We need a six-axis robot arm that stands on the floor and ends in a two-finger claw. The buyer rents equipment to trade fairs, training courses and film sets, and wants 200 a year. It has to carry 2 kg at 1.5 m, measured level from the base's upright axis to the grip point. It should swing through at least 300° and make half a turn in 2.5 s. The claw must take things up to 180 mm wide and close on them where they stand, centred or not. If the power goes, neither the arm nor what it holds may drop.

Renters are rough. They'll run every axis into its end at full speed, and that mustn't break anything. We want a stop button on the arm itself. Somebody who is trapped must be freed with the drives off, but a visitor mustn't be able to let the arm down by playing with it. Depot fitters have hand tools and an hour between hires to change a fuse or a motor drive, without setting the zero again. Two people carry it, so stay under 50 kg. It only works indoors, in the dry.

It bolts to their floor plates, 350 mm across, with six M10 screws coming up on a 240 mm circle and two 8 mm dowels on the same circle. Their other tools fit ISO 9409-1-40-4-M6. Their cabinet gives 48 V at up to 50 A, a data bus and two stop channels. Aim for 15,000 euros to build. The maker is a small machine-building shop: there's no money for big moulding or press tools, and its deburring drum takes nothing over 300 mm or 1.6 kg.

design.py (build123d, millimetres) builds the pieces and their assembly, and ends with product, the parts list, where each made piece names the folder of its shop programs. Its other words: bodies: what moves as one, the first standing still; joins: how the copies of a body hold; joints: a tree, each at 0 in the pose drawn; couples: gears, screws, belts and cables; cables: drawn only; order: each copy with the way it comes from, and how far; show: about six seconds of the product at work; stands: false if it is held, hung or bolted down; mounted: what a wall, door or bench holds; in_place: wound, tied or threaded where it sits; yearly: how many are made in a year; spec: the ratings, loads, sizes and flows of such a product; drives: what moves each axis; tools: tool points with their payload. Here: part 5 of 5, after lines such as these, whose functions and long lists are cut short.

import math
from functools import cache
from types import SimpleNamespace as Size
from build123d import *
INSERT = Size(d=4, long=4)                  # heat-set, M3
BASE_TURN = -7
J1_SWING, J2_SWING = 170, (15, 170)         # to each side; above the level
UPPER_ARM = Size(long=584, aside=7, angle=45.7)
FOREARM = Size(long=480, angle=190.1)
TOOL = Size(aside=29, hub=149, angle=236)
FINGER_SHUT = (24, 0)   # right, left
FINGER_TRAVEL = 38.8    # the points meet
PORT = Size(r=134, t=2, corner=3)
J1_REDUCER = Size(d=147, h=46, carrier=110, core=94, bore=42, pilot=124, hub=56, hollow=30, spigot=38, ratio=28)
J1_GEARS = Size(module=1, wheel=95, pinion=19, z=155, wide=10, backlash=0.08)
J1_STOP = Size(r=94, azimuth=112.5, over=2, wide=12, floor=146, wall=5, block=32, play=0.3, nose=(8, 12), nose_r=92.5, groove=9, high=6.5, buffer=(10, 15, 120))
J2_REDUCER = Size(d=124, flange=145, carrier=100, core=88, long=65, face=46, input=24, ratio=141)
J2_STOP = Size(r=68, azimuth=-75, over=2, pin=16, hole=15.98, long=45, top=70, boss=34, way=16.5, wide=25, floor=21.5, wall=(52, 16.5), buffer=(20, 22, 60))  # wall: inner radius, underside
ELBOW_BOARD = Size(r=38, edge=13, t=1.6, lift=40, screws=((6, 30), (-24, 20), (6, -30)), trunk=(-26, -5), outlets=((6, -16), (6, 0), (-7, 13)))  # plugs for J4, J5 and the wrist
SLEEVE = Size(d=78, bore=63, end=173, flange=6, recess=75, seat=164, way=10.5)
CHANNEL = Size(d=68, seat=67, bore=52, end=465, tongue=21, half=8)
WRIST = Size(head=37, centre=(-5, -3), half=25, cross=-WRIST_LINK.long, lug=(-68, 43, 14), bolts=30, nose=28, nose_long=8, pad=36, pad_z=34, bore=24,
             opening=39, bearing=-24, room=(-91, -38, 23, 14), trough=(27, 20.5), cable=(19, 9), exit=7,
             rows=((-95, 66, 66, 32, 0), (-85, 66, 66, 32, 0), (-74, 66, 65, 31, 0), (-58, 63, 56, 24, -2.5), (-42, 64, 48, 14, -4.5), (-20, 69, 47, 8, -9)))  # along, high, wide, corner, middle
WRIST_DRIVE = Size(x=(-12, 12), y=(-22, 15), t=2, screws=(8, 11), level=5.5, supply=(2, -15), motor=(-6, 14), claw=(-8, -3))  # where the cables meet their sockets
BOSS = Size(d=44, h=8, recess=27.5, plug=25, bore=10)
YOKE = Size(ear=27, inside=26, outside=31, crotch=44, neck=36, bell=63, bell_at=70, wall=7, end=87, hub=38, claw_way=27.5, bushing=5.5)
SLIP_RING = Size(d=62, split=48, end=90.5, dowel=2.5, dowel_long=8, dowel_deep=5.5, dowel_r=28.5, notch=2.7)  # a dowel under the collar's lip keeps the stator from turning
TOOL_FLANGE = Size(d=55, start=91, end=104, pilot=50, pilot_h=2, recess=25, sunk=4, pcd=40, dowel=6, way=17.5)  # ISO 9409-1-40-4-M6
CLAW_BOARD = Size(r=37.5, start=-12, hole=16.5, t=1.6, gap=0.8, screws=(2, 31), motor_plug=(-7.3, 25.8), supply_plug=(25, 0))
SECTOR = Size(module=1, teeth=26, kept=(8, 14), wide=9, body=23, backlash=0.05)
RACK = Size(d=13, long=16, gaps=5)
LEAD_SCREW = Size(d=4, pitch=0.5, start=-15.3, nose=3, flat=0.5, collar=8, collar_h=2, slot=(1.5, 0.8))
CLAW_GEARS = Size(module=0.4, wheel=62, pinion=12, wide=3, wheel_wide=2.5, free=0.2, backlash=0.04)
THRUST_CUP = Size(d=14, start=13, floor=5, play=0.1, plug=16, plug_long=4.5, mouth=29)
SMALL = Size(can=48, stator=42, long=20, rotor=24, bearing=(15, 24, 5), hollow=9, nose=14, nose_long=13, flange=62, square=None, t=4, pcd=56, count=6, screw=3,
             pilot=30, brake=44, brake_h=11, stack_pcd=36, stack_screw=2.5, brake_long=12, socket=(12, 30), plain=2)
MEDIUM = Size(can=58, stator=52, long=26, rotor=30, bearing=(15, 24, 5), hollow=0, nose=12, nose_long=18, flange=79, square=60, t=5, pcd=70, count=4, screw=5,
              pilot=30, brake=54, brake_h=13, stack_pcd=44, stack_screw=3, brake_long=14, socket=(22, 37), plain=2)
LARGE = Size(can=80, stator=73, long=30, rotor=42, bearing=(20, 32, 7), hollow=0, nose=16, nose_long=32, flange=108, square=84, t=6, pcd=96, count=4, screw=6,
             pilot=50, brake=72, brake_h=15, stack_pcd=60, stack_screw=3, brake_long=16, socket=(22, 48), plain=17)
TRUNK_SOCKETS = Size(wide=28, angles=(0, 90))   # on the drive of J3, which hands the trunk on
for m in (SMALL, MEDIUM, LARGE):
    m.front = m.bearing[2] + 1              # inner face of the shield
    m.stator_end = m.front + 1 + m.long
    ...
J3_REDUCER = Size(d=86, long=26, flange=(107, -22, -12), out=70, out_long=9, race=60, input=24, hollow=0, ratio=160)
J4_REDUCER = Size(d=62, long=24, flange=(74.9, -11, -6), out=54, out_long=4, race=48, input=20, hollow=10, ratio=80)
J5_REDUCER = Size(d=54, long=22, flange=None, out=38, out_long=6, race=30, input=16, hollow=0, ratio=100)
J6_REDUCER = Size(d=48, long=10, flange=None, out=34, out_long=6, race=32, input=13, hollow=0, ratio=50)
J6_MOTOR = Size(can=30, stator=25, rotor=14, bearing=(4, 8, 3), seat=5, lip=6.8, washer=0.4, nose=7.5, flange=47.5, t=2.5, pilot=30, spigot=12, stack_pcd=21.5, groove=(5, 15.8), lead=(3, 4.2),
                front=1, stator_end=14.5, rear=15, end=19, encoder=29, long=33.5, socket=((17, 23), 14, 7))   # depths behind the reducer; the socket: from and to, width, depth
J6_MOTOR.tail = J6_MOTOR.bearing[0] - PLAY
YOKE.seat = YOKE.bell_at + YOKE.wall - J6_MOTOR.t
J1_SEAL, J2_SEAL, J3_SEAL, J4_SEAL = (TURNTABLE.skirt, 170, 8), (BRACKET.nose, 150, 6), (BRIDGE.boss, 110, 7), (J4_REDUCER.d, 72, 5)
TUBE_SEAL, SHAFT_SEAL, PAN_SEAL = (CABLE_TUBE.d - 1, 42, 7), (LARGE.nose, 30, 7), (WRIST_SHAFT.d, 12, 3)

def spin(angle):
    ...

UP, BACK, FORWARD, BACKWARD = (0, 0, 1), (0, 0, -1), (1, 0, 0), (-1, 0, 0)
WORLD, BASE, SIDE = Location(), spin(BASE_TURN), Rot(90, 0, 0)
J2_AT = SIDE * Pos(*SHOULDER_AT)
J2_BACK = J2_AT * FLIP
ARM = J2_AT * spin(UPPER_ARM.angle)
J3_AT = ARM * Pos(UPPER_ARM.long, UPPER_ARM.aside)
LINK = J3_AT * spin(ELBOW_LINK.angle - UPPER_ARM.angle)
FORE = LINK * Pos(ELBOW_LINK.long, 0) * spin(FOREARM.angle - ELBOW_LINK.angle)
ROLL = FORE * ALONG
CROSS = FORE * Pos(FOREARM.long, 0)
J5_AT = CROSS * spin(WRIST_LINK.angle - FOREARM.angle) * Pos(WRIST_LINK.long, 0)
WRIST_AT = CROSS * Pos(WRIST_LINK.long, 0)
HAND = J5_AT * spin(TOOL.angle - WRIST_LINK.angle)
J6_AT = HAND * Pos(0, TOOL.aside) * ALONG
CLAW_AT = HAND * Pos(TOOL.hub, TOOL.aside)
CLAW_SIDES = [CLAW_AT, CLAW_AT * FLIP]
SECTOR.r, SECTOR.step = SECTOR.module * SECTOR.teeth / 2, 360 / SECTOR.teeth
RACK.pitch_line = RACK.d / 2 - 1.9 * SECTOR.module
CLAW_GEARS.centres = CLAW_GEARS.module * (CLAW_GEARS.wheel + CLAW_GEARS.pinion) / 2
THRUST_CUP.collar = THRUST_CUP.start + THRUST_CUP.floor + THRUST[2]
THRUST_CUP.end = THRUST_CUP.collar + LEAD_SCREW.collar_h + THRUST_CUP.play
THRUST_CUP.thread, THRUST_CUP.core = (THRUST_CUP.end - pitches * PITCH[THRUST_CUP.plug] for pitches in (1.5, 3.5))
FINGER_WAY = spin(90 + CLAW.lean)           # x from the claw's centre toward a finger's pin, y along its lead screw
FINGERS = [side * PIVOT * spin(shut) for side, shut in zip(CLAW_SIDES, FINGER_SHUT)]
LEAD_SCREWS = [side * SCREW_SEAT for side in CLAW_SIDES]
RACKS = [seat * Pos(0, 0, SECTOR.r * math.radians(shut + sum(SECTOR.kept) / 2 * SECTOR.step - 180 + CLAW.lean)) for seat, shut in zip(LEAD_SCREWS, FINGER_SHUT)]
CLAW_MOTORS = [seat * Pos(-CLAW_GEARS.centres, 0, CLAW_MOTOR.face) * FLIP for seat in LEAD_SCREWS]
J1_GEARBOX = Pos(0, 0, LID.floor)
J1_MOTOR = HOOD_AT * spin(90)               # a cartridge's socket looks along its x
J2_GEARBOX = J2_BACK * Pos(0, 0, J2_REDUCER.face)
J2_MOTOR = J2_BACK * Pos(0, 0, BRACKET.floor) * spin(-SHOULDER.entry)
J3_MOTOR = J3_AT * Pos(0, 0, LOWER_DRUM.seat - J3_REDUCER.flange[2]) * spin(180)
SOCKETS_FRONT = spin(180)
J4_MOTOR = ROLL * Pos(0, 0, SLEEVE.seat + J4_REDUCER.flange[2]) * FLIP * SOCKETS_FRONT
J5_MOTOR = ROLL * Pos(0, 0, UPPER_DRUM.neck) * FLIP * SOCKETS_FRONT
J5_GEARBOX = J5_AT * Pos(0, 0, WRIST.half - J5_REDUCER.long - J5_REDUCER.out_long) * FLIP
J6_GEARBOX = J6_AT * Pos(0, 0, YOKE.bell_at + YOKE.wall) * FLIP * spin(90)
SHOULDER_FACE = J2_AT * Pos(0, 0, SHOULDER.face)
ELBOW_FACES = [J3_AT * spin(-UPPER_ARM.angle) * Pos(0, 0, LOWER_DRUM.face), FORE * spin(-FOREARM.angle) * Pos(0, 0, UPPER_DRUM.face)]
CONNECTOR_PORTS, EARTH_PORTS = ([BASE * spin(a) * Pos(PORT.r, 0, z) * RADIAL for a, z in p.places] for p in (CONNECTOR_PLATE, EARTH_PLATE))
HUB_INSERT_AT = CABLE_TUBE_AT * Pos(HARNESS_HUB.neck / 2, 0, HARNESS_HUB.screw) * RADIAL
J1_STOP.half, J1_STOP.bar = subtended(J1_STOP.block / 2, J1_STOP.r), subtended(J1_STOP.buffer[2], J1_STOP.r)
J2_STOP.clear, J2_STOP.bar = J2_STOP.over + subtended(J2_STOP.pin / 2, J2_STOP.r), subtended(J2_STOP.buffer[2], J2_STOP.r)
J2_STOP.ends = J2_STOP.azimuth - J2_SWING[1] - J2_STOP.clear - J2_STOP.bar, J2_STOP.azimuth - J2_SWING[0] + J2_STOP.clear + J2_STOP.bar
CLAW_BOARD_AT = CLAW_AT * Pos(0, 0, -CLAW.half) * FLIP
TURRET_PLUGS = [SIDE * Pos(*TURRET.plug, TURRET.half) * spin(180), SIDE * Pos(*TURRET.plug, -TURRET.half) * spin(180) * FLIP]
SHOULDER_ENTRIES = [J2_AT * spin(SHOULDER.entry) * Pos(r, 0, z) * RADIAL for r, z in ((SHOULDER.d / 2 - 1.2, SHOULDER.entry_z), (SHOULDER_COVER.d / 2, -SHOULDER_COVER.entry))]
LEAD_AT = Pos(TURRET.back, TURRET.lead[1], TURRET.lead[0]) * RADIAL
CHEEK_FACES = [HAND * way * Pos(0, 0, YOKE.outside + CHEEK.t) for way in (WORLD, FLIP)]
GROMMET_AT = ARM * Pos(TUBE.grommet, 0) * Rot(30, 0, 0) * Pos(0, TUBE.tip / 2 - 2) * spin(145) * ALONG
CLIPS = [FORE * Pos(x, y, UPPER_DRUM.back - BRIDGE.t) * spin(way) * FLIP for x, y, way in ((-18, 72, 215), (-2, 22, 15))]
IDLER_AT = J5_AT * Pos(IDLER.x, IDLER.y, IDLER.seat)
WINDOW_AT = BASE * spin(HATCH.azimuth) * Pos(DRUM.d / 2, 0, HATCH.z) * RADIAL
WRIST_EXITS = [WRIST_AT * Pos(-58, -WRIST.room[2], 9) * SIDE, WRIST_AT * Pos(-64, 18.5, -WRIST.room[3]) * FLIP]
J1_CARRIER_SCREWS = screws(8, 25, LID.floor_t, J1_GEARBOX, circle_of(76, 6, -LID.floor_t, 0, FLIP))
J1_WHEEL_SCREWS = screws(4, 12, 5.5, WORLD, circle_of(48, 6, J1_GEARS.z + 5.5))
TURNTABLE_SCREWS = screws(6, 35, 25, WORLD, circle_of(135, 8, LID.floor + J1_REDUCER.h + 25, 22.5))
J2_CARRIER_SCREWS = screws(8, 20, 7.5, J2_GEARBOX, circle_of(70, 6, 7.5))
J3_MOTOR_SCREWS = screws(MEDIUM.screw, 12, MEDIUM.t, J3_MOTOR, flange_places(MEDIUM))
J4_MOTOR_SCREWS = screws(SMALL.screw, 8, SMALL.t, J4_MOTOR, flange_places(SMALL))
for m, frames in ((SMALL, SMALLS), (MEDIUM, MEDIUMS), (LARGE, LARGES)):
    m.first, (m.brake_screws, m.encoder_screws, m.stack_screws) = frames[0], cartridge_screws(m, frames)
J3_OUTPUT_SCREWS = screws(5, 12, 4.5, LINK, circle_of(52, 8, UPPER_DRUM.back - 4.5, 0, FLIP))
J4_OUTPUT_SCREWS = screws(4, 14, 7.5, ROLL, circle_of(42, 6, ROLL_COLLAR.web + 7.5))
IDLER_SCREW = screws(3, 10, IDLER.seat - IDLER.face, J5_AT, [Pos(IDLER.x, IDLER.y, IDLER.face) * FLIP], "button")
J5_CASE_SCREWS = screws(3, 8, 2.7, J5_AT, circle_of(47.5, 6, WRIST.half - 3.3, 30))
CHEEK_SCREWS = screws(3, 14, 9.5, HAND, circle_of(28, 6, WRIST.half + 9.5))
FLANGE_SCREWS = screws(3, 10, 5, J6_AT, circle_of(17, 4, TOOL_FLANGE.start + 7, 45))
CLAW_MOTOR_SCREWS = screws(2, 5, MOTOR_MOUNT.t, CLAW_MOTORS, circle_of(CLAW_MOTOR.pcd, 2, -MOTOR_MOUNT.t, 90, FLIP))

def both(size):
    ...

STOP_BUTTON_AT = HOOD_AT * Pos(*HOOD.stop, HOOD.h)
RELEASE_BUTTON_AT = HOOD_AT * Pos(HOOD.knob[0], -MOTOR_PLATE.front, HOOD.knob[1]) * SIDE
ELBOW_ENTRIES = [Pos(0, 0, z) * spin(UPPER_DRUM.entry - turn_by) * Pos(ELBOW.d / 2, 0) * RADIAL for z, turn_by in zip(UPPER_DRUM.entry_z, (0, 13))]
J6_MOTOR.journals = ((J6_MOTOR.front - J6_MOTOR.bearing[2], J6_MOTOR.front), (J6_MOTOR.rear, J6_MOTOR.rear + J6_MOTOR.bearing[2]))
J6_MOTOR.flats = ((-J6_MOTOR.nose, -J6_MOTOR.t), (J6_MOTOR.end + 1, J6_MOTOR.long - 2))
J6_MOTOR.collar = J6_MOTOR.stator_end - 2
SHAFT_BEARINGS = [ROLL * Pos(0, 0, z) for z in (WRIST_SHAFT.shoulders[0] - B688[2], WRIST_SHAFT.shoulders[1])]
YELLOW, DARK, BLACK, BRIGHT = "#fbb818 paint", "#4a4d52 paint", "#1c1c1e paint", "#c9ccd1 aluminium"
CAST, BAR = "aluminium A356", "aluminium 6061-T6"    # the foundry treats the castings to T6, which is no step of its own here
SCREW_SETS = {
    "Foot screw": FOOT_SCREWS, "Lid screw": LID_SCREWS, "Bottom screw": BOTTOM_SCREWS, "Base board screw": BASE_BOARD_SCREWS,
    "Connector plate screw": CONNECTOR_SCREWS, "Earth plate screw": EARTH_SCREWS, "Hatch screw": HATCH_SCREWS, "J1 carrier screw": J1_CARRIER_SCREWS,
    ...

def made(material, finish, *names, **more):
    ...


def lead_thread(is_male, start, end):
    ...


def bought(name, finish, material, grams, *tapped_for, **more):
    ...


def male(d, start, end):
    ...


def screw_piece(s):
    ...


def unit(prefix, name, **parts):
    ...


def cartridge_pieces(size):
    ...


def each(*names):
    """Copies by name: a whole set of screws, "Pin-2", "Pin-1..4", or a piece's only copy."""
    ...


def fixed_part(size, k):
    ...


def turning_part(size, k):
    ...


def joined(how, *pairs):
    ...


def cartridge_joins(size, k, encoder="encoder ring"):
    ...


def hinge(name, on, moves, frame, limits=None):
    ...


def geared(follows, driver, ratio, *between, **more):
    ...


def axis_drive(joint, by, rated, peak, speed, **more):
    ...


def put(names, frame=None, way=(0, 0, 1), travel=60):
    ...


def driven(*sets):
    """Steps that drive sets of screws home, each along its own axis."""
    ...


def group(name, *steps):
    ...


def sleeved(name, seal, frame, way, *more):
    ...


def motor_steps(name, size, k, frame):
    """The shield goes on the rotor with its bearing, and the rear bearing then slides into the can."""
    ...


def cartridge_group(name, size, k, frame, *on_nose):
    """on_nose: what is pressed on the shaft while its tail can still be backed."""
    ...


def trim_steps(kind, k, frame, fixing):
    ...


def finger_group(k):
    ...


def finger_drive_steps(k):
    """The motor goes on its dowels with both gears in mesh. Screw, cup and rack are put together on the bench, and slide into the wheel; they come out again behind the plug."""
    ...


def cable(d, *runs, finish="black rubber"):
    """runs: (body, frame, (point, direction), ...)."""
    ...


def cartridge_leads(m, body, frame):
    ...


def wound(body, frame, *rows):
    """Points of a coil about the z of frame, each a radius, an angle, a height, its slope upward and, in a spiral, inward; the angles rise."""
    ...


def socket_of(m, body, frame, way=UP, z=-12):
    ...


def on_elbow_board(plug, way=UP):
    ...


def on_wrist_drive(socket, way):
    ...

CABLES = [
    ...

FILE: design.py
    cable(8, socket_of(MEDIUM, "upper arm", J3_MOTOR * spin(TRUNK_SOCKETS.angles[1]), BACK), ("upper arm", ARM, ((559, -23, 8), (-1, 0.35, 0)), ((505, -2, 9), (-1, 0.3, 0))), ("upper arm", GROMMET_AT, ((0, 0, -10), UP), ((0, 0, 21), UP)),
          ("upper arm", SIDE, ((135, 652, 22), (-1, -0.65, -0.1)), ((95, 639, 14), (-1, 0, -0.2)), ((65, 666, 4), (0, 1, -0.25)), ((90, 698, -8), (1, 0.55, -0.3)), ((168, 728, -46), (1, 0.5, -0.4))),
          ("elbow", CLIPS[0], ((-45, 0, 6.5), FORWARD), ((0, 0, 5.5), FORWARD)), ("elbow", SIDE, ((328, 848, -52), (0.5, 0.4, 0.8)), ((339, 878, 10), (0, 0.5, 0.9))),
          ("elbow", FORE * ELBOW_ENTRIES[0], ((0, 0, 2), BACK), ((0, 0, -8), BACK)), on_elbow_board(ELBOW_BOARD.trunk, BACK)),
    cable(5, on_elbow_board(ELBOW_BOARD.outlets[0]), ("elbow", J5_MOTOR, ((25.5, -10.5, SMALL.drive - 2), (0, 0.1, -1)), ((27.5, 0, 14), BACK), ((27.5, 0, -SLEEVE.flange), BACK)),
          wound("elbow", ROLL * SOCKETS_FRONT, *((27.5, angle, z, -0.05) for angle, z in ((35, 96), (110, 95), (180, 93), (250, 91), (325, 90)))), socket_of(SMALL, "elbow", J4_MOTOR, BACK, 0.5)),
    cable(5, on_elbow_board(ELBOW_BOARD.outlets[1]), socket_of(SMALL, "elbow", J5_MOTOR, BACK, 0.5)),
    cable(7, on_elbow_board(ELBOW_BOARD.outlets[2]), ("elbow", FORE, ((-28, 5, 16), (-1, -0.3, 0.05))), ("elbow", FORE * ELBOW_ENTRIES[1], ((0, 0, -8), UP), ((0, 0, 6), UP)),
          ("elbow", SIDE, ((354, 874, -14), (0.05, -0.3, -1)), ((322, 858, -73), (-1, -0.15, 0))),
          ("elbow", CLIPS[1], ((0, 0, 5.5), FORWARD), ((12, 0, 5.5), FORWARD)), ("elbow", FORE, ((36, 44, -70), (1, 0.8, 0)), ((68, 66, -55), (1, 0.4, 0.7)), ((112, 70, -5), (1, -0.1, 0.7)), ((175, 43, 30), (1, -0.5, 0.3))),
          ("forearm", FORE, ((235, 19, 37), (1, -0.1, -0.15)), ((305, 17, 20), (1, 0, -0.25)), ((385, *WRIST.cable), FORWARD), ((CHANNEL.end + 8, *WRIST.cable), FORWARD), ((FOREARM.long + 8, *WRIST.cable), FORWARD)),
          on_wrist_drive(WRIST_DRIVE.supply, FORWARD)),
    cable(5, on_wrist_drive(WRIST_DRIVE.motor, (0, 1, 0)), ("forearm", WRIST_EXITS[0], ((0, 0, 12), UP)), ("forearm", WRIST_AT, ((-43, -51, 2), (1, 0, -0.6)), ((-24, -46, -30), (0.5, 0.5, -0.8)), ((-6, -25, -53), (0.9, 0.4, -0.2))),
          ("hand", HAND, ((20, -24, -46), (0.9, 0.3, 0.4)), ((44, -4, -18), (0.6, 0.5, 0.6))), ("hand", J6_GEARBOX, ((21.2, 0, J6_MOTOR.socket[2]), BACK))),
    # The claw's cable stands out behind the wrist in a loop of 230 mm, which takes the whole swing of J5 with bends of 16 mm radius or more
    cable(4.5, on_wrist_drive(WRIST_DRIVE.claw, (0, -1, 0)), ("forearm", WRIST_EXITS[1], ((0, 0, -2), UP), ((0, 0, 12), UP)), ("forearm", WRIST_AT, ((-64, 18, -77), (0.15, 0.1, -1)), ((-41, 34, -105), (0.8, 0.6, 0))),
          ("hand", HAND, ((31, 55, -77), (0.25, 0, 1)), ((39, 56, -26), (0.3, 0, 1))), ("hand", J6_AT, ((0, YOKE.claw_way, YOKE.bell_at - 2), UP), ((0, YOKE.claw_way, YOKE.end), UP))),
    cable(3, ("claw", J6_AT, ((18.8, 0, SLIP_RING.end), UP), ((16, 0, TOOL_FLANGE.end), (-0.3, 0, 1))),
          ("claw", CLAW_BOARD_AT, ((-31, 0, -2.5), FORWARD), ((-19, 7, -2), (0.3, 1, 0.3)), ((-15.5, 14, 2.5), (0.7, 0.7, 0.4)), ((0, 18.5, 4.3), FORWARD), ((16, 14, 4.3), (0.85, -0.5, 0)),
           ((CLAW_BOARD.supply_plug[0], 4.5, 3.2), (0, -1, 0)))),
    *(cable(2.5, ("claw", CLAW_BOARD_AT, ((19.5, s * 14, -3.8), (-0.6, 0.6 * s, 0.4)), ((2, s * 21, -2.5), BACKWARD), ((-15, s * 24, -2.5), BACKWARD), ((-19, s * 25.5, 0.3), UP),
                  ((CLAW_BOARD.motor_plug[0] - 4.5, s * CLAW_BOARD.motor_plug[1], 3), FORWARD)), finish="red plastic") for s in (-1, 1)),
    *(lead for m, body, frame in ((MEDIUM, "turret", J1_MOTOR), (LARGE, "turret", J2_MOTOR), (MEDIUM, "upper arm", J3_MOTOR), (SMALL, "elbow", J4_MOTOR), (SMALL, "elbow", J5_MOTOR)) for lead in cartridge_leads(m, body, frame)),
    cable(2.5, ("hand", J6_GEARBOX, *(((x, 0, J6_MOTOR.lead[1]), FORWARD) for x in (J6_MOTOR.stator / 2, J6_MOTOR.socket[0][0]))), finish="orange plastic"),
    cable(1.5, ("hand", J6_GEARBOX, ((14.2, 0, J6_MOTOR.long - 2), BACK), ((14.2, 0, 9), BACK), ((J6_MOTOR.socket[0][0], 0, 6), (1, 0, -0.5))), finish="red plastic"),
]


product = {
    "name": "Six-axis arm with claw",
    "yearly": 200,
    "pieces": {
        **made(BAR, DARK, "Foot"), **made("galvanised steel DX51D", "zinc steel", "Bottom plate"),
        **made(CAST, YELLOW, "Base drum", "Lid", "Turret", "Shoulder hub", "Shoulder cover", "Tube clamp", "Lower drum", "Upper drum", "Wrist front", "Wrist rear", "Yoke", "Finger"),
        **made(BAR, YELLOW, "Motor plate", "Reducer bracket", "Arm tube", "Bridge", "Stop bracket", "Block bracket", "Sleeve", "Sleeve lug", "Roll collar", "Channel", "Cheek disc", "Collar"),
        **made("aluminium 7075-T6", YELLOW, "Front cheek", "Rear cheek"), **made("aluminium 5052-H32", YELLOW, "Seat shim", "Turret cover", "Hatch"), **made("aluminium 5052-H32", BLACK, "Nameplate"),
        **made(BAR, BRIGHT, "Shoulder ring", "Elbow ring", "Boss", "Boss plug", "Tool flange", "Claw hub", "Claw eye", "Root band", "Finger band", "Cuff"),
        **made(BAR, BLACK, "Turntable"), **made(BAR, DARK, "Motor seat", "Rod", "Claw adaptor", "Claw cover"), **made(BAR, "aluminium", "Motor mount", "J6 can", "J6 shield"),
        **made("stainless steel 304", "stainless steel", "Connector plate", "Earth plate"), **made("brass C360", "brass", "Shoulder rim", "Elbow rim"),
        **made("PA12", DARK, "Motor hood", "Seat cover", "Board cover"), **made("PA12", "white plastic", "Gear pan", "Harness cover", "Harness hub"),
        **made("rubber NBR", "#3a3b3e plastic", "Tip skin"), **made("PA12", "#62656d paint", "Shoulder cap", "Elbow cap"), **made("acetal (POM)", "white plastic", "Cable tube"),
        **made("alloy steel 42CrMo4", "steel", "J1 wheel", "Drive shaft", "Cross shaft", "J6 shaft", "Sector", "Tip"), **made("alloy steel 42CrMo4", "steel", "Lead screw", threads=lead_thread(True, LEAD_SCREW.start, THRUST_CUP.start)),
        **made("case-hardening steel 16MnCr5", "steel", "J1 pinion"), **made("steel C45", "steel", "Stub shaft", "J1 stop block"),
        **made("phosphor bronze", "bronze", "Thrust cup"), **made("phosphor bronze", "bronze", "Rack", threads=lead_thread(False, *both(RACK.long / 2))),
        **made("FR4", "green", "Base board", "Elbow board", "Claw board"),
        **cartridge_pieces("Small"), **cartridge_pieces("Medium"), **cartridge_pieces("Large"),
        **unit("J1 reducer", "hollow cycloidal reducer size 10, 28:1, 98 N m", carrier=(1600, (J1_CARRIER_SCREWS, J1_GEARBOX)), case=(2550, (TURNTABLE_SCREWS, J1_GEARBOX)), input=(300, (J1_WHEEL_SCREWS, J1_GEARBOX))),
        **unit("J2 reducer", "cycloidal reducer size 20, 141:1, 167 N m", carrier=(2100, (J2_CARRIER_SCREWS, J2_GEARBOX)), case=(2400,), input=(180,)),
        **unit("J3 reducer", "light strain wave reducer size 25, 160:1, 87 N m, 229 N m peak", case=(640, (J3_MOTOR_SCREWS, J3_MOTOR)), output=(400, (J3_OUTPUT_SCREWS, J3_MOTOR)), input=(70,)),
        **unit("J4 reducer", "hollow strain wave reducer size 14, 80:1, 10 N m, on a 50 mm crossed roller bearing for 74 N m of tilt", case=(280, (J4_MOTOR_SCREWS, J4_MOTOR)), output=(220, (J4_OUTPUT_SCREWS, J4_MOTOR)), input=(25,)),
        **unit("J5 reducer", "strain wave reducer size 14, 100:1, 10 N m", case=(230, (J5_CASE_SCREWS, J5_GEARBOX)), output=(95, (CHEEK_SCREWS, J5_GEARBOX)), input=(30,)),
        **unit("J6 reducer", "strain wave reducer size 11, 50:1, 3.5 N m, on a 34 mm crossed roller bearing for 15 N m of tilt", case=(80,), output=(70, (FLANGE_SCREWS, J6_GEARBOX)), input=(5,)),
        **unit("J6", "frameless motor 25 mm 48 V 60 W 0.063 N m, 0.2 N m peak, with thermistor", stator=(24,), rotor=(9,)),
        **unit("J6", "spring-applied brake 30 mm 24 V 0.08 N m", **{"brake": (36,), "brake disc": (4,)}),
        **unit("J6", "batteryless multi-turn absolute encoder 30 mm 5 V, bearingless", **{"encoder": (8,), "encoder hub": (2,)}),
        "J6 drive": bought("servo drive module 48 V 3 A with safe torque off and brake output", "#1d6b3a plastic", "FR4", 12),
        "J6 socket": bought("keyed socket, 12 poles, 60 V 3 A", "black plastic", "PA6", 0.6), "J6 wave washer": bought("wave spring washer for an 8 mm bearing, 0.9 mm free, 8 N", "steel", "spring steel", 0.05),
        "J3 drive": bought(f"servo drive board {MEDIUM.brake} mm 48 V 400 W with safe torque off, brake output and a second socket", "#1d6b3a plastic", "FR4", 30),
        **{part: bought("flat brushless motor 22 mm 24 V 34 W, 29 mN m at 10000 rpm, with Hall sensors", "steel", "steel", *details)
           for part, details in (("Claw motor", (22, (CLAW_MOTOR_SCREWS, CLAW_MOTORS[0]))), ("Claw rotor", (12,)))},
        "Finger bush": bought("wrapped bush ISO3547 4x5.5x6, PTFE lined", "bronze", "phosphor bronze", 0.5),
        "Claw pinion": bought("spur gear module 0.4, 12 teeth, D bore, hardened", "steel", "steel", 0.4), "Claw wheel": bought("spur gear module 0.4, 62 teeth, 5 mm hub, D bore", "steel", "steel", 10),
        "Screw plug": bought("headless screw plug M16x1.5", "brass", "brass", 7, threads=male(THRUST_CUP.plug, THRUST_CUP.plug_long, 0)),
        **{f"Slip ring {part}": bought("flat slip ring, 6 ways, 24 V 4 A, stator notched for a dowel", "black plastic", "PBT-GF30", 8) for part in ("stator", "rotor")},
        **{f"{kind} bearing {part}": {"bought": f"BEARING {number}"} for kind, number in (("Shaft", 688), ("Cross", 686)) for part in ("inner", "outer")},
        **unit("Stub bearing", "ball bearing 6808 40x52x7", inner=(13,), outer=(20,)), **unit("Cheek bearing", "ball bearing 6702 15x21x4", inner=(1.4,), outer=(2,)),
        **unit("Thrust bearing", "thrust ball bearing F4-10M 4x10x4", inner=(0.7,), outer=(0.7,)), **unit("Nose bearing", "ball bearing MR85 5x8x2", inner=(0.1,), outer=(0.2,)),
        **unit("J6 bearing", "ball bearing MR84-ZZ 4x8x3", inner=(0.2,), outer=(0.4,)),
        **unit("Idler", "flat idler 13x7 on ball bearings, hub tapped M3", hub=(2, (IDLER_SCREW, IDLER_AT)), roller=(4,)),
        "Stub snap ring": bought("snap ring for bores SB 52", "blackened steel", "spring steel", 4, flexible=True),
        "Needle bearing": bought("sealed needle bearing HK2214-RS 22x28x14", "steel", "steel", 16),
        **{f"{name} seal": bought("lip seal {}x{}x{} NBR".format(*size), "black rubber", "rubber NBR", round(size[0] * size[2] * (size[1] - size[0]) / 600, 1))
           for name, size in (("J1", J1_SEAL), ("J2", J2_SEAL), ("J3", J3_SEAL), ("J4", J4_SEAL), ("Tube", TUBE_SEAL), ("Shaft", SHAFT_SEAL), ("Pan", PAN_SEAL))},
        **{f"{name} wear sleeve": bought(f"hardened, ground wear sleeve for a {size[0]} mm lip seal", "stainless steel", "stainless steel", round(size[0] / 14))
           for name, size in (("J1", J1_SEAL), ("J2", J2_SEAL), ("J3", J3_SEAL), ("Tube", TUBE_SEAL))},
        **{f"{name} buffer": bought("polyurethane buffer bar {}x{}, 95 Shore A, cut {} long".format(*stop.buffer), "black rubber", "TPU", round(math.prod(stop.buffer) / 850)) for name, stop in (("J1", J1_STOP), ("J2", J2_STOP))},
        "J2 stop pin": bought(f"hardened dowel pin ISO8734 {J2_STOP.pin}x{J2_STOP.long}", "steel", "steel", 71),
        "Boss O-ring": {"bought": f"ORING {BOSS.plug}x1.5"},
        "Mitre gear": bought("mitre gear module 0.8, 20 teeth, hardened", "blackened steel", "steel", 14), "Pulley": bought("timing pulley 2GT 30 teeth, one flange", "aluminium", "aluminium", 5),
        "Belt": bought("timing belt 222-2GT-6", "black rubber", "rubber", 2), "Coupling": bought("plug-in shaft coupling 14 to 8", "aluminium", "aluminium", 12),
        "Supply connector": bought("panel connector M16, 4 power poles of 60 V 25 A, two to a rail, keyed, with cap", "black plastic", "brass", 40, threads=male(16, PORT.t, -14)),
        "Signal connector": bought("panel connector M16, 12 poles, 60 V 3 A, keyed, with cap", "black plastic", "brass", 30, threads=male(16, PORT.t, -14)),
        "Brake key switch": bought("key switch 16 mm, 1 pole, off and 6 positions, key free at off only, 24 V 1 A", "stainless steel", "zinc", 30, threads=male(16, PORT.t, -14)),
        "Harness tie": bought("cable tie 4.8x160", "black plastic", "PA6", 0.5, flexible=True), "Insert": {"bought": f"INSERT M3x{INSERT.long}"},
        "Connector nut": {"bought": "ISO4035 M16x1.5"}, "Earth nut": {"bought": "ISO4032 M6"},
        "Earth post": bought("earth binding post M6", "black plastic", "brass", 12, threads=male(6, PORT.t, -12)),
        "Stop button": bought("emergency stop button 16 mm, 2 NC, 24 V 2 A", "#e0281e plastic", "PA6", 20, threads=male(16, 0, -8)), "Brake release button": bought("push button 16 mm, 1 NO, 24 V 2 A", "stainless steel", "stainless steel", 25, threads=male(16, 0, -8)),
        "Button nut": bought("panel ring nut M16", "black plastic", "PA6", 1, threads=[{**male(16, 0, -3)[0], "male": False}]),
        "Turret bushing": bought("cable bushing 14x11", "black plastic", "PA6", 1), "Stub bushing": bought("cable bushing 32x28", "black plastic", "PA6", 6),
        "Yoke bushing": bought("cable bushing 5.5x4.6, 17 long", "black plastic", "PA6", 0.2), "Wrist grommet": bought("cable sleeve grommet 7x5, 12 long", "black rubber", "rubber NBR", 0.3),
        "Elbow plug": bought("swivel elbow connector M16, 6 power poles of 8 A and 10 poles of 4 A, 60 V, keyed", "#3a3b3e plastic", "PA6", 22, threads=male(16, 0, -8)),
        "Tube grommet": bought("cable sleeve grommet 12x8", "#fbb818 plastic", "rubber NBR", 2), "Drum grommet": bought("cable grommet 11x8", "black rubber", "rubber NBR", 1),
        "Cable clip": bought("P-clip 8 mm", "black plastic", "PA6", 1), "Cable tube dowel": {"bought": "ISO2338 3x8"}, "Mount dowel": {"bought": "ISO2338 2.5x8"},
        "Turret dowel": {"bought": "ISO2338 6x16"}, "Bracket dowel": {"bought": "ISO2338 4x12"}, "Tool dowel": {"bought": "ISO2338 6x12"}, "Finger pin": {"bought": "ISO2338 4x30"}, "Cheek dowel": {"bought": "ISO2338 5x8"},
        "Slip ring dowel": {"bought": "ISO2338 2.5x8"},
        "Tube dowel": {"bought": "ISO2338 5x10"}, "Tube cleat": bought("adhesive cable tie saddle 20x10 for tubes", "#3a3b3e plastic", "PA6", 1.2),
        "Disc washer": bought("large washer ISO7093 M8", "stainless steel", "stainless steel", 6), "Pin washer": bought("heavy washer DIN7349 M5", "stainless steel", "stainless steel", 2),
        **{name: screw_piece(s) for name, s in SCREW_SETS.items()},
    },
    "bodies": {
        "base": each("Foot"),
        "turret": [*fixed_part("Medium", 1), *fixed_part("Large", 1), *each(
            "J1 reducer case", "Turntable", "J1 wear sleeve", "J1 grease inlet", "Cable tube", "Cable tube dowel", "Harness hub", "Insert-5", "Harness hub screw", "Harness tie-2", "Tube wear sleeve", "J2 wear sleeve", "Shaft seal", "J2 stop pin", "J2 grease plug",
            "Seat shim", "Motor seat", "Seat cover", "Motor plate", "Needle bearing", "Motor hood", "Stop button", "Brake release button", "Button nut-1..2", "Turret", "Turret dowel-1..2",
            "Turret cover", "Elbow plug-1..2", "Turret bushing", "Stub bushing", "Drum grommet-3..4", "Stub shaft", "Stub bearing inner", "J2 reducer carrier", "Reducer bracket", "Shoulder cover", "Shoulder ring", "Shoulder rim", "Shoulder cap",
            "Turntable screw", "Seat screw", "Hood screw", "Turret screw", "Turret cover screw", "Drain screw", "Stub screw", "J2 carrier screw", "Bracket screw", "Shoulder cover screw", "J1 motor screw", "J2 motor screw", "Shoulder ring screw")],
        "J1 wheel": each("J1 reducer input", "J1 wheel", "J1 wheel screw"),
        "J1 rotor": [*turning_part("Medium", 1), *each("J1 pinion")],
        "J2 rotor": [*turning_part("Large", 1), *each("J2 reducer input")],
        "upper arm": [*fixed_part("Medium", 2), *each(
            "Shoulder hub", "Stub bearing outer", "Stub snap ring", "J2 reducer case", "J2 seal", "J2 buffer-1..2", "Arm tube", "Tube dowel-1..2", "Tube clamp", "Tube grommet", "Tube cleat", "Lower drum", "J3 reducer case", "J3 seal", "Elbow ring-1", "Elbow rim-1", "Elbow cap-1",
            "J2 case screw", "Tube root screw", "Tube tip screw", "Vent screw", "Clamp bolt", "Clamp lug bolt", "J3 case screw", "J3 motor screw", "Lower ring screw")],
        "J3 rotor": [*turning_part("Medium", 2), *each("J3 reducer input")],
        "elbow": [*fixed_part("Small", 1), *fixed_part("Small", 2), *each(
            "J3 reducer output", "Bridge", "J3 wear sleeve", "Cable clip-1..2", "Upper drum", "Drum grommet-1..2", "Stop bracket", "Block bracket", "Bracket dowel-1..2", "Elbow ring-2", "Elbow rim-2", "Elbow cap-2", "Sleeve", "Sleeve lug",
            "Elbow board", "Elbow spacer", "Elbow board screw", "J4 reducer case", "J3 output screw", "Bridge screw", "Clip screw", "Stop bracket screw", "Block bracket screw", "Upper ring screw", "Sleeve screw", "Lug screw", "J4 case screw", "J4 motor screw")],
        "J4 rotor": [*turning_part("Small", 1), *each("J4 reducer input")],
        "forearm": each("J4 reducer output", "J4 seal", "Roll collar", "Channel", "Rod", "Shaft bearing outer-1..2", "Cross bearing outer-1..2", "Belt", "Idler hub", "Idler screw", "Wrist front", "Wrist rear", "Wrist grommet-1..2", "J6 drive", "Boss", "Boss plug", "Boss O-ring",
                        "Gear pan", "Pan seal", "J5 reducer case", "Cheek bearing outer", "J4 output screw", "Channel screw", "Wrist bolt", "Wrist screw", "J6 drive screw", "J5 case screw"),
        "J5 rotor": [*turning_part("Small", 2), *each("Coupling", "Drive shaft", "Shaft bearing inner-1..2", "Mitre gear-1")],
        "cross shaft": each("Cross shaft", "Cross bearing inner-1..2", "Mitre gear-2", "Pulley-1"),
        "J5 input": each("J5 reducer input", "Pulley-2"),
        "idler": each("Idler roller"),
        "hand": each("J5 reducer output", "Cheek bearing inner", "Yoke", "Cheek dowel", "Yoke bushing", "Front cheek", "Rear cheek", "Cheek disc-1..2", "Disc washer-1..2", "Pin washer-1..2", "J6 reducer case", "Slip ring dowel", "Slip ring stator", "Collar",
                     "J6 can", "J6 shield", "J6 bearing outer-1..2", "J6 wave washer", "J6 stator", "J6 brake", "J6 encoder", "J6 socket", "J6 stack screw", "Cheek screw", "Disc screw", "Pin screw", "J6 case screw", "Collar screw"),
        "J6 rotor": each("J6 shaft", "J6 bearing inner-1..2", "J6 rotor", "J6 brake disc", "J6 encoder hub", "J6 reducer input"),
        "claw": each("J6 reducer output", "Slip ring rotor", "Tool flange", "Tool dowel", "Claw adaptor", "Claw hub", "Claw cover", "Claw eye", "Claw board", "Board cover", "Motor mount-1..2", "Mount dowel-1..4", "Claw motor-1..2", "Finger pin-1..2",
                     "Nose bearing outer-1..2", "Thrust cup-1..2", "Thrust bearing outer-1..2", "Screw plug-1..2",
                     "Flange screw", "Dowel lock screw", "Adaptor screw", "Claw screw", "Claw board screw", "Board cover screw", "Claw motor screw", "Mount screw"),
        **{f"{body} {k}": each(*(part if ".." in part else f"{part}-{k}" for part in parts)) for k in (1, 2) for body, parts in (
            ("finger", ("Finger", "Sector", f"Finger bush-{2 * k - 1}..{2 * k}", "Root band", "Finger band", "Cuff", "Tip", "Tip skin")), ("rack", ("Rack",)),
            ("lead screw", ("Lead screw", "Claw wheel", "Nose bearing inner", "Thrust bearing inner")), ("finger rotor", ("Claw rotor", "Claw pinion")))},
    },
    "joins": [
        *(join for size, k in (("Small", 1), ("Small", 2), ("Medium", 1), ("Medium", 2), ("Large", 1)) for join in cartridge_joins(size, k)), *cartridge_joins("J6", 1, "encoder hub"),
        *joined("press", ("J1 seal", "Lid"), ("J2 seal", "Shoulder hub"), ("J3 seal", "Lower drum"), ("J4 seal", "Roll collar"), ("Cable tube", "Turntable"),
                ("Tube seal", "Lid"), ("Shaft seal", "Reducer bracket"), ("Tube wear sleeve", "Cable tube"),
                ("Insert-1..4", "Harness cover"), ("Insert-5", "Harness hub"), ("Cable tube dowel", "Turntable"), ("Mount dowel-1..4", "Claw hub"), ("J2 stop pin", "Turret"), ("Tube dowel-1", "Shoulder hub"), ("Tube dowel-2", "Lower drum"),
                ("J1 pinion", "Medium shaft-1"), ("Needle bearing", "Motor seat"), ("Turret dowel-1..2", "Turntable"), ("Stub bearing outer", "Shoulder hub"),
                ("Tube grommet", "Arm tube"), ("Drum grommet-1..2", "Upper drum"), ("Bracket dowel-1..2", "Upper drum"), ("Shaft bearing outer-2", "Rod"), ("Wrist grommet-1", "Wrist front"), ("Wrist grommet-2", "Wrist rear"),
                ("Cross bearing outer-2", "Boss"), ("Cheek dowel", "Yoke"), ("Slip ring dowel", "Yoke"), ("Yoke bushing", "Yoke"),
                ("Tool dowel", "Tool flange"), ("Claw eye", "Claw hub"), ("Claw eye", "Claw cover"), ("Finger pin-1..2", "Claw hub"),
                *((f"Finger bush-{2 * k - 1}..{2 * k}", f"{seat}-{k}") for k in (1, 2) for seat in ("Finger", "Sector")),
                ("Drum grommet-3", "Turret"), ("Drum grommet-4", "Shoulder cover"), ("Turret bushing", "Turret"), ("Stub bushing", "Stub shaft"), ("Boss O-ring", "Boss")),
        *joined("glue", ("Nameplate", "Base drum"), ("Tube cleat", "Arm tube"), ("Arm tube", "Shoulder hub"), ("Arm tube", "Lower drum"), ("Channel", "Roll collar"), ("Rod", "Roll collar"), ("Coupling", "Small shaft-2"),
                ("Shaft bearing inner-1..2", "Drive shaft"), ("Cross bearing inner-1..2", "Cross shaft"), ("Cheek bearing outer", "Wrist rear"), ("Gear pan", "Wrist front"), ("Pan seal", "Gear pan"), ("J1 buffer-1..2", "Lid"), ("J2 buffer-1..2", "Shoulder hub"),
                ("J1 wear sleeve", "Turntable"), ("J2 wear sleeve", "Reducer bracket"), ("J3 wear sleeve", "Bridge"), ("J6 socket", "J6 can"), ("Seat cover", "Motor plate"),
                ("Mitre gear-1", "Drive shaft"), ("Mitre gear-2", "Cross shaft"), ("Pulley-1", "Cross shaft"), ("Pulley-2", "J5 reducer input"), ("Slip ring rotor", "Tool flange"),
                ("Boss", "Wrist front"), ("Boss plug", "Boss"), *((f"{a}-{k}", f"{b}-{k}") for k in (1, 2) for a, b in (
                    ("Root band", "Finger"), ("Finger band", "Finger"), ("Cuff", "Finger"), ("Tip", "Cuff"), ("Sector", "Finger"), ("Claw pinion", "Claw rotor"),
                    ("Nose bearing inner", "Claw wheel"), ("Nose bearing outer", "Motor mount")))),
        *joined("snap", ("Stub snap ring", "Shoulder hub")),
        *joined("tie", ("Harness tie-1", "Harness cover"), ("Harness tie-2", "Harness hub")),
        *joined("overmould", *((f"Tip skin-{k}", f"Tip-{k}") for k in (1, 2))),
    ],
    # J1 and J2 meet their buffers just past their ranges; J3 to J6 have the drives' limits only. All are zeroed with level and square on machined faces, none on a buffer.
    "joints": [
        hinge("J1", "base", "turret", J1_GEARBOX, [BASE_TURN + end for end in both(J1_SWING)]),
        hinge("J2", "turret", "upper arm", J2_AT, [end - UPPER_ARM.angle for end in J2_SWING]),
        hinge("J3", "upper arm", "elbow", J3_AT, [-140, 10]),
        hinge("J4", "elbow", "forearm", ROLL * Pos(0, 0, SLEEVE.end), [-120, 120]),
        hinge("J5", "forearm", "hand", J5_AT, [FOREARM.angle - TOOL.angle + limit for limit in (-105, 95)]),
        hinge("J6", "hand", "claw", J6_AT * Pos(0, 0, YOKE.end), [-180, 180]),
        *(hinge(f"finger {k + 1}", "claw", f"finger {k + 1}", FINGERS[k], [-FINGER_SHUT[k], FINGER_TRAVEL - FINGER_SHUT[k]]) for k in (0, 1)),
        hinge("J1 wheel", "turret", "J1 wheel", J1_GEARBOX), hinge("J1 rotor", "turret", "J1 rotor", J1_MOTOR), hinge("J2 rotor", "turret", "J2 rotor", J2_MOTOR), hinge("J3 rotor", "upper arm", "J3 rotor", J3_MOTOR),
        # The J5 rotor turns in its stator on the elbow and in the rod on the forearm; it is hinged on the forearm, and its drive goes with J4
        hinge("J4 rotor", "elbow", "J4 rotor", J4_MOTOR), hinge("J5 rotor", "forearm", "J5 rotor", SHAFT_BEARINGS[1]), hinge("cross shaft", "forearm", "cross shaft", CROSS), hinge("J5 input", "forearm", "J5 input", J5_AT),
        hinge("idler", "forearm", "idler", IDLER_AT), hinge("J6 rotor", "hand", "J6 rotor", J6_GEARBOX),
        *({**hinge(f"rack {k + 1}", "claw", f"rack {k + 1}", RACKS[k], [SECTOR.r * math.radians(end - FINGER_SHUT[k]) for end in (0, FINGER_TRAVEL)]), "type": "slide"} for k in (0, 1)),
        *(hinge(f"{name} {k + 1}", "claw", f"{name} {k + 1}", frames[k]) for name, frames in (("lead screw", LEAD_SCREWS), ("finger rotor", CLAW_MOTORS)) for k in (0, 1)),
    ],

    "couples": [
        geared("J1 wheel", "J1", J1_REDUCER.ratio, "J1 reducer input", "J1 reducer case", unit=True),
        geared("J1 rotor", "J1 wheel", -J1_GEARS.wheel / J1_GEARS.pinion, "J1 pinion", "J1 wheel"),
        geared("J2 rotor", "J2", -J2_REDUCER.ratio, "J2 reducer input", "J2 reducer case", unit=True),
        geared("J3 rotor", "J3", -J3_REDUCER.ratio, "J3 reducer input", "J3 reducer output", unit=True),
        geared("J4 rotor", "J4", J4_REDUCER.ratio, "J4 reducer input", "J4 reducer output", unit=True),
        geared("J5 input", "J5", -J5_REDUCER.ratio, "J5 reducer input", "J5 reducer output", unit=True),
        {"follows": "cross shaft", "drive": "J5 input", "between": ["Pulley-1", "Pulley-2"], "belt": "Belt-1"},
        {"follows": "idler", "drive": "J5 input", "between": ["Idler roller-1", "Pulley-2"], "belt": "Belt-1", "crossed": True},
        geared("J5 rotor", "cross shaft", 1, "Mitre gear-1", "Mitre gear-2"),
        geared("J6 rotor", "J6", J6_REDUCER.ratio, "J6 reducer input", "J6 reducer output", unit=True),
        *(couple for k in (1, 2) for couple in (geared(f"rack {k}", f"finger {k}", math.radians(SECTOR.r), f"Rack-{k}", f"Sector-{k}"),
                                               geared(f"lead screw {k}", f"rack {k}", -360 / LEAD_SCREW.pitch, f"Lead screw-{k}", f"Rack-{k}"),
                                               geared(f"finger rotor {k}", f"lead screw {k}", CLAW_GEARS.wheel / CLAW_GEARS.pinion, f"Claw pinion-{k}", f"Claw wheel-{k}"))),
    ],
    "drives": [
        axis_drive("J1", ("Medium stator-1", "Medium rotor-1"), 70, 200, 120),
        axis_drive("J2", ("Large stator", "Large rotor"), 167, 330, 90),
        axis_drive("J3", ("Medium stator-2", "Medium rotor-2"), 87, 120, 120),
        axis_drive("J4", ("Small stator-1", "Small rotor-1"), 10, 28, 180),
        axis_drive("J5", ("Small stator-2", "Small rotor-2"), 10, 28, 180, **{"with": "J4"}),
        axis_drive("J6", ("J6 stator", "J6 rotor"), 2, 6, 240),
        *(axis_drive(f"finger {k}", (f"Claw motor-{k}", f"Claw rotor-{k}"), 4, 6, 60, brake=False) for k in (1, 2)),
    ],
    "tools": [{"on": "Claw hub-1", "at": tuple((CLAW_AT * Pos(125, 0)).position), "payload_kg": 2}],
    # Supply, from the cabinet through the supply connector and the base board; the cabinet takes back the braking energy.
    #   48 V, 22 A at the rated torques and speeds and 47 A with all peaks at once, in three fused branches of 0.75 mm2 cores, one to a contact: J1, 13.4 A peak, 15 A fuse, two cores each way; J2, 16.6 A, 20 A, three;
    #   the arm, 14.5 A, 15 A, two. Each branch is one cable on a plug of its own size: 48 V, 24 V, bus, both safe-torque-off loops and a release line for each brake.
    #   J3's drive hands the arm's trunk on by its second socket to the elbow board, which has a fuse and a plug each for J4 and J5 (3 A peak, 4 A fuse, two 0.34 mm2 cores each way) and for the wrist (1.5 A, 2 A).
    #   24 V, from two 5 A step-down converters on the base board, so that a grip cannot pull the drives down: one gives 1.9 A behind a 3 A fuse to logic and the six brakes (each on its drive's brake output)
    #   and 0.2 A behind a 2 A fuse to the stop loops; the other 3.1 A peak behind a 4 A fuse to the finger motors.
    #   The cables are threaded with their contacts crimped on, and the plugs' shells are snapped over these afterwards.
    # Each motor's phases, thermistor, brake and 5 V encoder go straight to the drive on its cartridge; J6's go to the drive in the wrist housing by the upper wrist cable. The encoders count turns without a cell.
    # The rear wrist cable takes logic supply, motor supply and bus through the slip ring to the claw board, which has a three-phase bridge and Hall inputs for each finger motor.
    #   Its controller sets each grip by the current in a shunt, and the bridge's own comparator chops at 1.57 A, which is 6 N m.
    # Stop: the cabinet's safety relay, with pendant stop, guard and reset, closes two channels through the signal connector. Each runs through one contact of the stop button and is then a
    #   safe-torque-off loop, which the cabinet reads back, and holds one of the base board's two force-guided relays. Either loop cuts the six drives and drops their brakes; either relay cuts the finger motors.
    # Brake release: only when both relays have dropped do their rest contacts feed the cabinet's reset and the release button. It opens the one brake that the key switch selects, while it is held;
    #   without the key it does nothing. The link is slung by its tube first.
    "cables": CABLES,
    "order": [
        put("Base drum"), put("Lid", WORLD, travel=80), *driven("Lid screw"),
        put("Tube seal", WORLD, travel=80), put("J1 buffer-1..2", WORLD), put("J1 stop block", WORLD), *driven("J1 grease outlet"),
        put(["J1 reducer carrier", "J1 reducer case", "J1 reducer input"], WORLD, travel=80), *driven("J1 carrier screw"), put("J1 seal", WORLD), put("J1 wheel", WORLD), *driven("J1 wheel screw"),
        group("foot", put("Foot"), group("harness cover", put("Harness cover"), put("Insert-1..4", WORLD), {"put": ["Harness tie-1"], "in_place": "tied"}), put("@harness cover", WORLD),
              *driven("Harness cover screw", "Bonding screw"), put("Base board", WORLD), *driven("Base board screw")), put("@foot", WORLD, BACK, 80), *driven("Foot screw"),
        sleeved("Turntable", "J1", WORLD, BACK), put("@sleeved Turntable", WORLD), *driven("Turntable screw", "J1 grease inlet"), put("Cable tube dowel", WORLD), sleeved("Cable tube", "Tube", WORLD, BACK), put("@sleeved Cable tube", WORLD, travel=130),
        put("Turret dowel-1..2", WORLD), put("Turret", WORLD), *driven("Turret screw"),
        put("Turret bushing", LEAD_AT, BACK, 12), put("Turret cover", WORLD), *driven("Turret cover screw", "Drain screw"), put("Seat shim", WORLD), put("Motor seat", WORLD), put("Needle bearing", WORLD),
        group("motor plate", put("Motor plate"), put("Seat cover", WORLD, BACK)), put("@motor plate", WORLD), *driven("Seat screw"),
        cartridge_group("J1 cartridge", "Medium", 1, J1_MOTOR, put("J1 pinion", WORLD, BACK)), put("@J1 cartridge", WORLD, travel=100), *driven("J1 motor screw"),
        group("hood", put("Motor hood"), put("Stop button", STOP_BUTTON_AT), put("Brake release button", RELEASE_BUTTON_AT),
              put("Button nut-1", STOP_BUTTON_AT, BACK, 80), put("Button nut-2", RELEASE_BUTTON_AT, BACK, 12)), put("@hood", WORLD, travel=100), *driven("Hood screw"),
        group("upper arm", put("Shoulder hub"), put(["Stub bearing inner", "Stub bearing outer"], ARM, BACK, 100), put("Stub snap ring", ARM, BACK, 100), put("J2 buffer-1..2", ARM),
              put("Arm tube", ARM, FORWARD), put("Tube dowel-1", ARM, BACK), *driven("Tube root screw"), put("Tube grommet", GROMMET_AT), put("Tube cleat", ARM, (0, 1, 0), 20),
              put("Lower drum", ARM, FORWARD), put("Tube dowel-2", ARM, BACK), put("Tube clamp", ARM), *driven("Tube tip screw", "Clamp bolt", "Clamp lug bolt", "Vent screw"),
              put(["J2 reducer carrier", "J2 reducer case", "J2 reducer input"], J2_BACK, travel=100), *driven("J2 case screw"), put("J2 seal", J2_BACK)),
        put("@upper arm", WORLD, travel=200), put("Stub shaft", J2_AT, travel=80), *driven("Stub screw"), put("Stub bushing", J2_AT), put("J2 stop pin", J2_AT, travel=80),
        sleeved("Reducer bracket", "J2", J2_BACK, BACK, put("Shaft seal", J2_BACK)), put("@sleeved Reducer bracket", J2_BACK), *driven("Bracket screw", "J2 carrier screw", "J2 grease plug"),
        cartridge_group("J2 cartridge", "Large", 1, J2_MOTOR), put("@J2 cartridge", J2_BACK), *driven("J2 motor screw"), put("Shoulder cover", J2_BACK, travel=80), *driven("Shoulder cover screw"),
        *(put(f"Elbow plug-{k + 1}", plug, travel=20) for k, plug in enumerate(TURRET_PLUGS)), *(put(f"Drum grommet-{k + 3}", entry, travel=12) for k, entry in enumerate(SHOULDER_ENTRIES)),
        group("J3 module", cartridge_group("J3 cartridge", "Medium", 2, J3_MOTOR), put(["J3 reducer case", "J3 reducer output", "J3 reducer input"]), put("@J3 cartridge", J3_MOTOR), *driven("J3 motor screw")),
        put("@J3 module", J3_AT, BACK, 120), *driven("J3 case screw"), put("J3 seal", J3_AT, BACK), sleeved("Bridge", "J3", LINK, UP), put("@sleeved Bridge", LINK, BACK), *driven("J3 output screw"),
        *driven("Elbow spacer"), put("Elbow board", FORE), *driven("Elbow board screw"), put("Upper drum", FORE, travel=120), *driven("Bridge screw"), put("Cable clip-1..2", FORE, BACK), *driven("Clip screw"), *(put(f"Drum grommet-{k + 1}", FORE * entry, travel=20) for k, entry in enumerate(ELBOW_ENTRIES)),
        put("Bracket dowel-1..2", FORE), put(["Stop bracket", "Block bracket"], FORE), *driven("Stop bracket screw", "Block bracket screw"),
        cartridge_group("J5 cartridge", "Small", 2, J5_MOTOR), put("@J5 cartridge", ROLL, travel=80), put("Coupling", ROLL), put("Sleeve", ROLL), *driven("Sleeve screw"), put("Sleeve lug", FORE, (0, -1, 0)), *driven("Lug screw"),
        group("J4 module", cartridge_group("J4 cartridge", "Small", 1, J4_MOTOR), put(["J4 reducer case", "J4 reducer output", "J4 reducer input"]), put("@J4 cartridge", J4_MOTOR), *driven("J4 motor screw")),
        put("@J4 module", ROLL, travel=100), *driven("J4 case screw"),
        group("roll collar", put("Roll collar"), put("J4 seal", ROLL, BACK)), put("@roll collar", ROLL), *driven("J4 output screw"), put("Channel", ROLL), *driven("Channel screw"),
        group("wrist",
              group("rod", put("Rod"), put("Drive shaft", ROLL, travel=400), put(["Shaft bearing inner-1", "Shaft bearing outer-1"], ROLL, BACK, 130), put(["Shaft bearing inner-2", "Shaft bearing outer-2"], ROLL), put("Mitre gear-1", ROLL)),
              group("wrist front", put("Wrist front"), put("Wrist grommet-1", WRIST_EXITS[0], travel=20), put(["J5 reducer case", "J5 reducer output", "J5 reducer input"], J5_AT, BACK), *driven("J5 case screw"), put("Pulley-2", J5_AT, BACK),
                    put("J6 drive", J5_AT, BACK), *driven("J6 drive screw")),
              group("cross shaft", put("Cross shaft"), put("Pulley-1", CROSS, BACK), put(["Cross bearing inner-1", "Cross bearing outer-1"], CROSS, BACK)),
              group("boss", put("Boss"), put(["Cross bearing inner-2", "Cross bearing outer-2"], CROSS, BACK), put("Boss O-ring", CROSS), put("Boss plug", CROSS)),
              group("gear pan", put("Gear pan"), put("Pan seal", CROSS)),
              put("@wrist front"), put("@rod", J5_AT, BACK), put("@gear pan", CROSS, BACK), put("@cross shaft", CROSS, BACK), put("Mitre gear-2", CROSS), put("@boss", CROSS),
              {"put": ["Belt-1"], "in_place": "threaded"},    # the endless belt is hooked over one pulley and slid slack onto the other; to change it, the cheeks, the hand and the rear half are unscrewed
              group("wrist rear", put("Wrist rear"), put("Wrist grommet-2", WRIST_EXITS[1], travel=20), put(["Cheek bearing inner", "Cheek bearing outer"], J5_AT),
                    put(["Idler hub", "Idler roller"], J5_AT), *driven("Idler screw")), put("@wrist rear", J5_AT, BACK), *driven("Wrist screw")),
        put("@wrist", ROLL, travel=420), *driven("Wrist bolt"),
        group("hand", group("J6 cartridge", *motor_steps("J6 cartridge", "J6", 1, J6_GEARBOX), put(["J6 brake", "J6 brake disc"], J6_GEARBOX), put("J6 encoder hub", J6_GEARBOX), put("J6 encoder", J6_GEARBOX),
                            *driven("J6 stack screw"), put("J6 socket", J6_GEARBOX)),
              put("Yoke"), put("Cheek dowel", HAND), put("Yoke bushing", J6_AT, BACK, 19), put("@J6 cartridge", J6_AT), put(["J6 reducer case", "J6 reducer output", "J6 reducer input"], J6_AT), *driven("J6 case screw"),
              put("Slip ring dowel", J6_AT), put(["Slip ring stator", "Slip ring rotor"], J6_AT), put("Collar", J6_AT), *driven("Collar screw"), put("Tool flange", J6_AT), *driven("Flange screw"), put("Tool dowel", J6_AT), *driven("Dowel lock screw")),
        put("@hand", HAND, FORWARD, 100), put("Front cheek", HAND), *driven("Cheek screw"), put("Rear cheek", HAND, BACK),
        *(put(f"{part}-{k + 1}", face) for part in ("Cheek disc", "Disc washer", "Pin washer") for k, face in enumerate(CHEEK_FACES)), *driven("Disc screw", "Pin screw"),
        put("Claw adaptor", J6_AT), *driven("Adaptor screw"),
        group("claw", finger_group(1), finger_group(2), group("claw cover", put("Claw cover"), put("Claw eye", CLAW_AT)),
              put("Claw hub"), *finger_drive_steps(1), *finger_drive_steps(2),
              *(put(f"@finger {k + 1}", side * FINGER_WAY, FORWARD) for k, side in enumerate(CLAW_SIDES)), put("Finger pin-1..2", CLAW_AT),
              put("Claw board", CLAW_BOARD_AT), *driven("Claw board screw"), put("Board cover", CLAW_BOARD_AT), *driven("Board cover screw"), put("@claw cover", CLAW_AT)),
        put("@claw", J6_AT), *driven("Claw screw"),
        *trim_steps("Shoulder", 1, SHOULDER_FACE, "Shoulder ring screw"), *trim_steps("Elbow", 1, ELBOW_FACES[0], "Lower ring screw"), *trim_steps("Elbow", 2, ELBOW_FACES[1], "Upper ring screw"),
        *(step for port, plate, fitting, nut_name in (*((port, f"Connector plate-{k + 1}", fitting, f"Connector nut-{k + 1}") for k, (port, fitting) in enumerate(zip(CONNECTOR_PORTS, ("Supply connector", "Signal connector", "Brake key switch")))),
                                                      (EARTH_PORTS[0], "Earth plate", "Earth post", "Earth nut"))
          for step in (group(f"{fitting} port", put(plate), put(fitting, port), put(nut_name, port, BACK)), put(f"@{fitting} port", port))), *driven("Connector plate screw", "Earth plate screw"),
        group("harness hub", put("Harness hub"), put("Insert-5", HUB_INSERT_AT, travel=20)), put("@harness hub", WORLD, BACK, 100), *driven("Harness hub screw"), {"put": ["Harness tie-2"], "in_place": "tied"},
        put("Bottom plate", WORLD, BACK), *driven("Bottom screw"),
        put("Hatch", WINDOW_AT, travel=20), *driven("Hatch screw"), put("Nameplate", CONNECTOR_PORTS[0], travel=20),
    ],
    "show": [
        {"move": {"J1": 30, "J2": 45, "J3": -30, "J5": 15, "finger 1": -24}, "seconds": 1.2},
        {"move": {"J2": 80, "J3": -35, "J5": -11, "J6": 90}, "seconds": 1},
        {"move": {"finger 1": 10, "finger 2": 34}, "seconds": 0.6},
        {"move": {"J2": 35, "J3": -50, "J5": 20}, "seconds": 0.9},
        {"move": {"J1": -70, "J4": 70, "J5": -30, "J6": -60}, "seconds": 1.2},
        {"move": {"J2": 70, "J3": -40, "J4": 0, "J5": 4}, "seconds": 0.9},
        {"move": {"finger 1": -24, "finger 2": 0}, "seconds": 0.6},
        {"move": {"J1": 0, "J2": 0, "J3": 0, "J5": 0, "J6": 0, "finger 1": 0}, "seconds": 1.2},
    ],
    "stands": False,
    "mounted": ["Foot-1"],
    "spec": {"grams": 40000, "volts": 48, "mates": [["Foot-1", "PCD 240"], ["Tool flange-1", "PCD 40"]]},
}
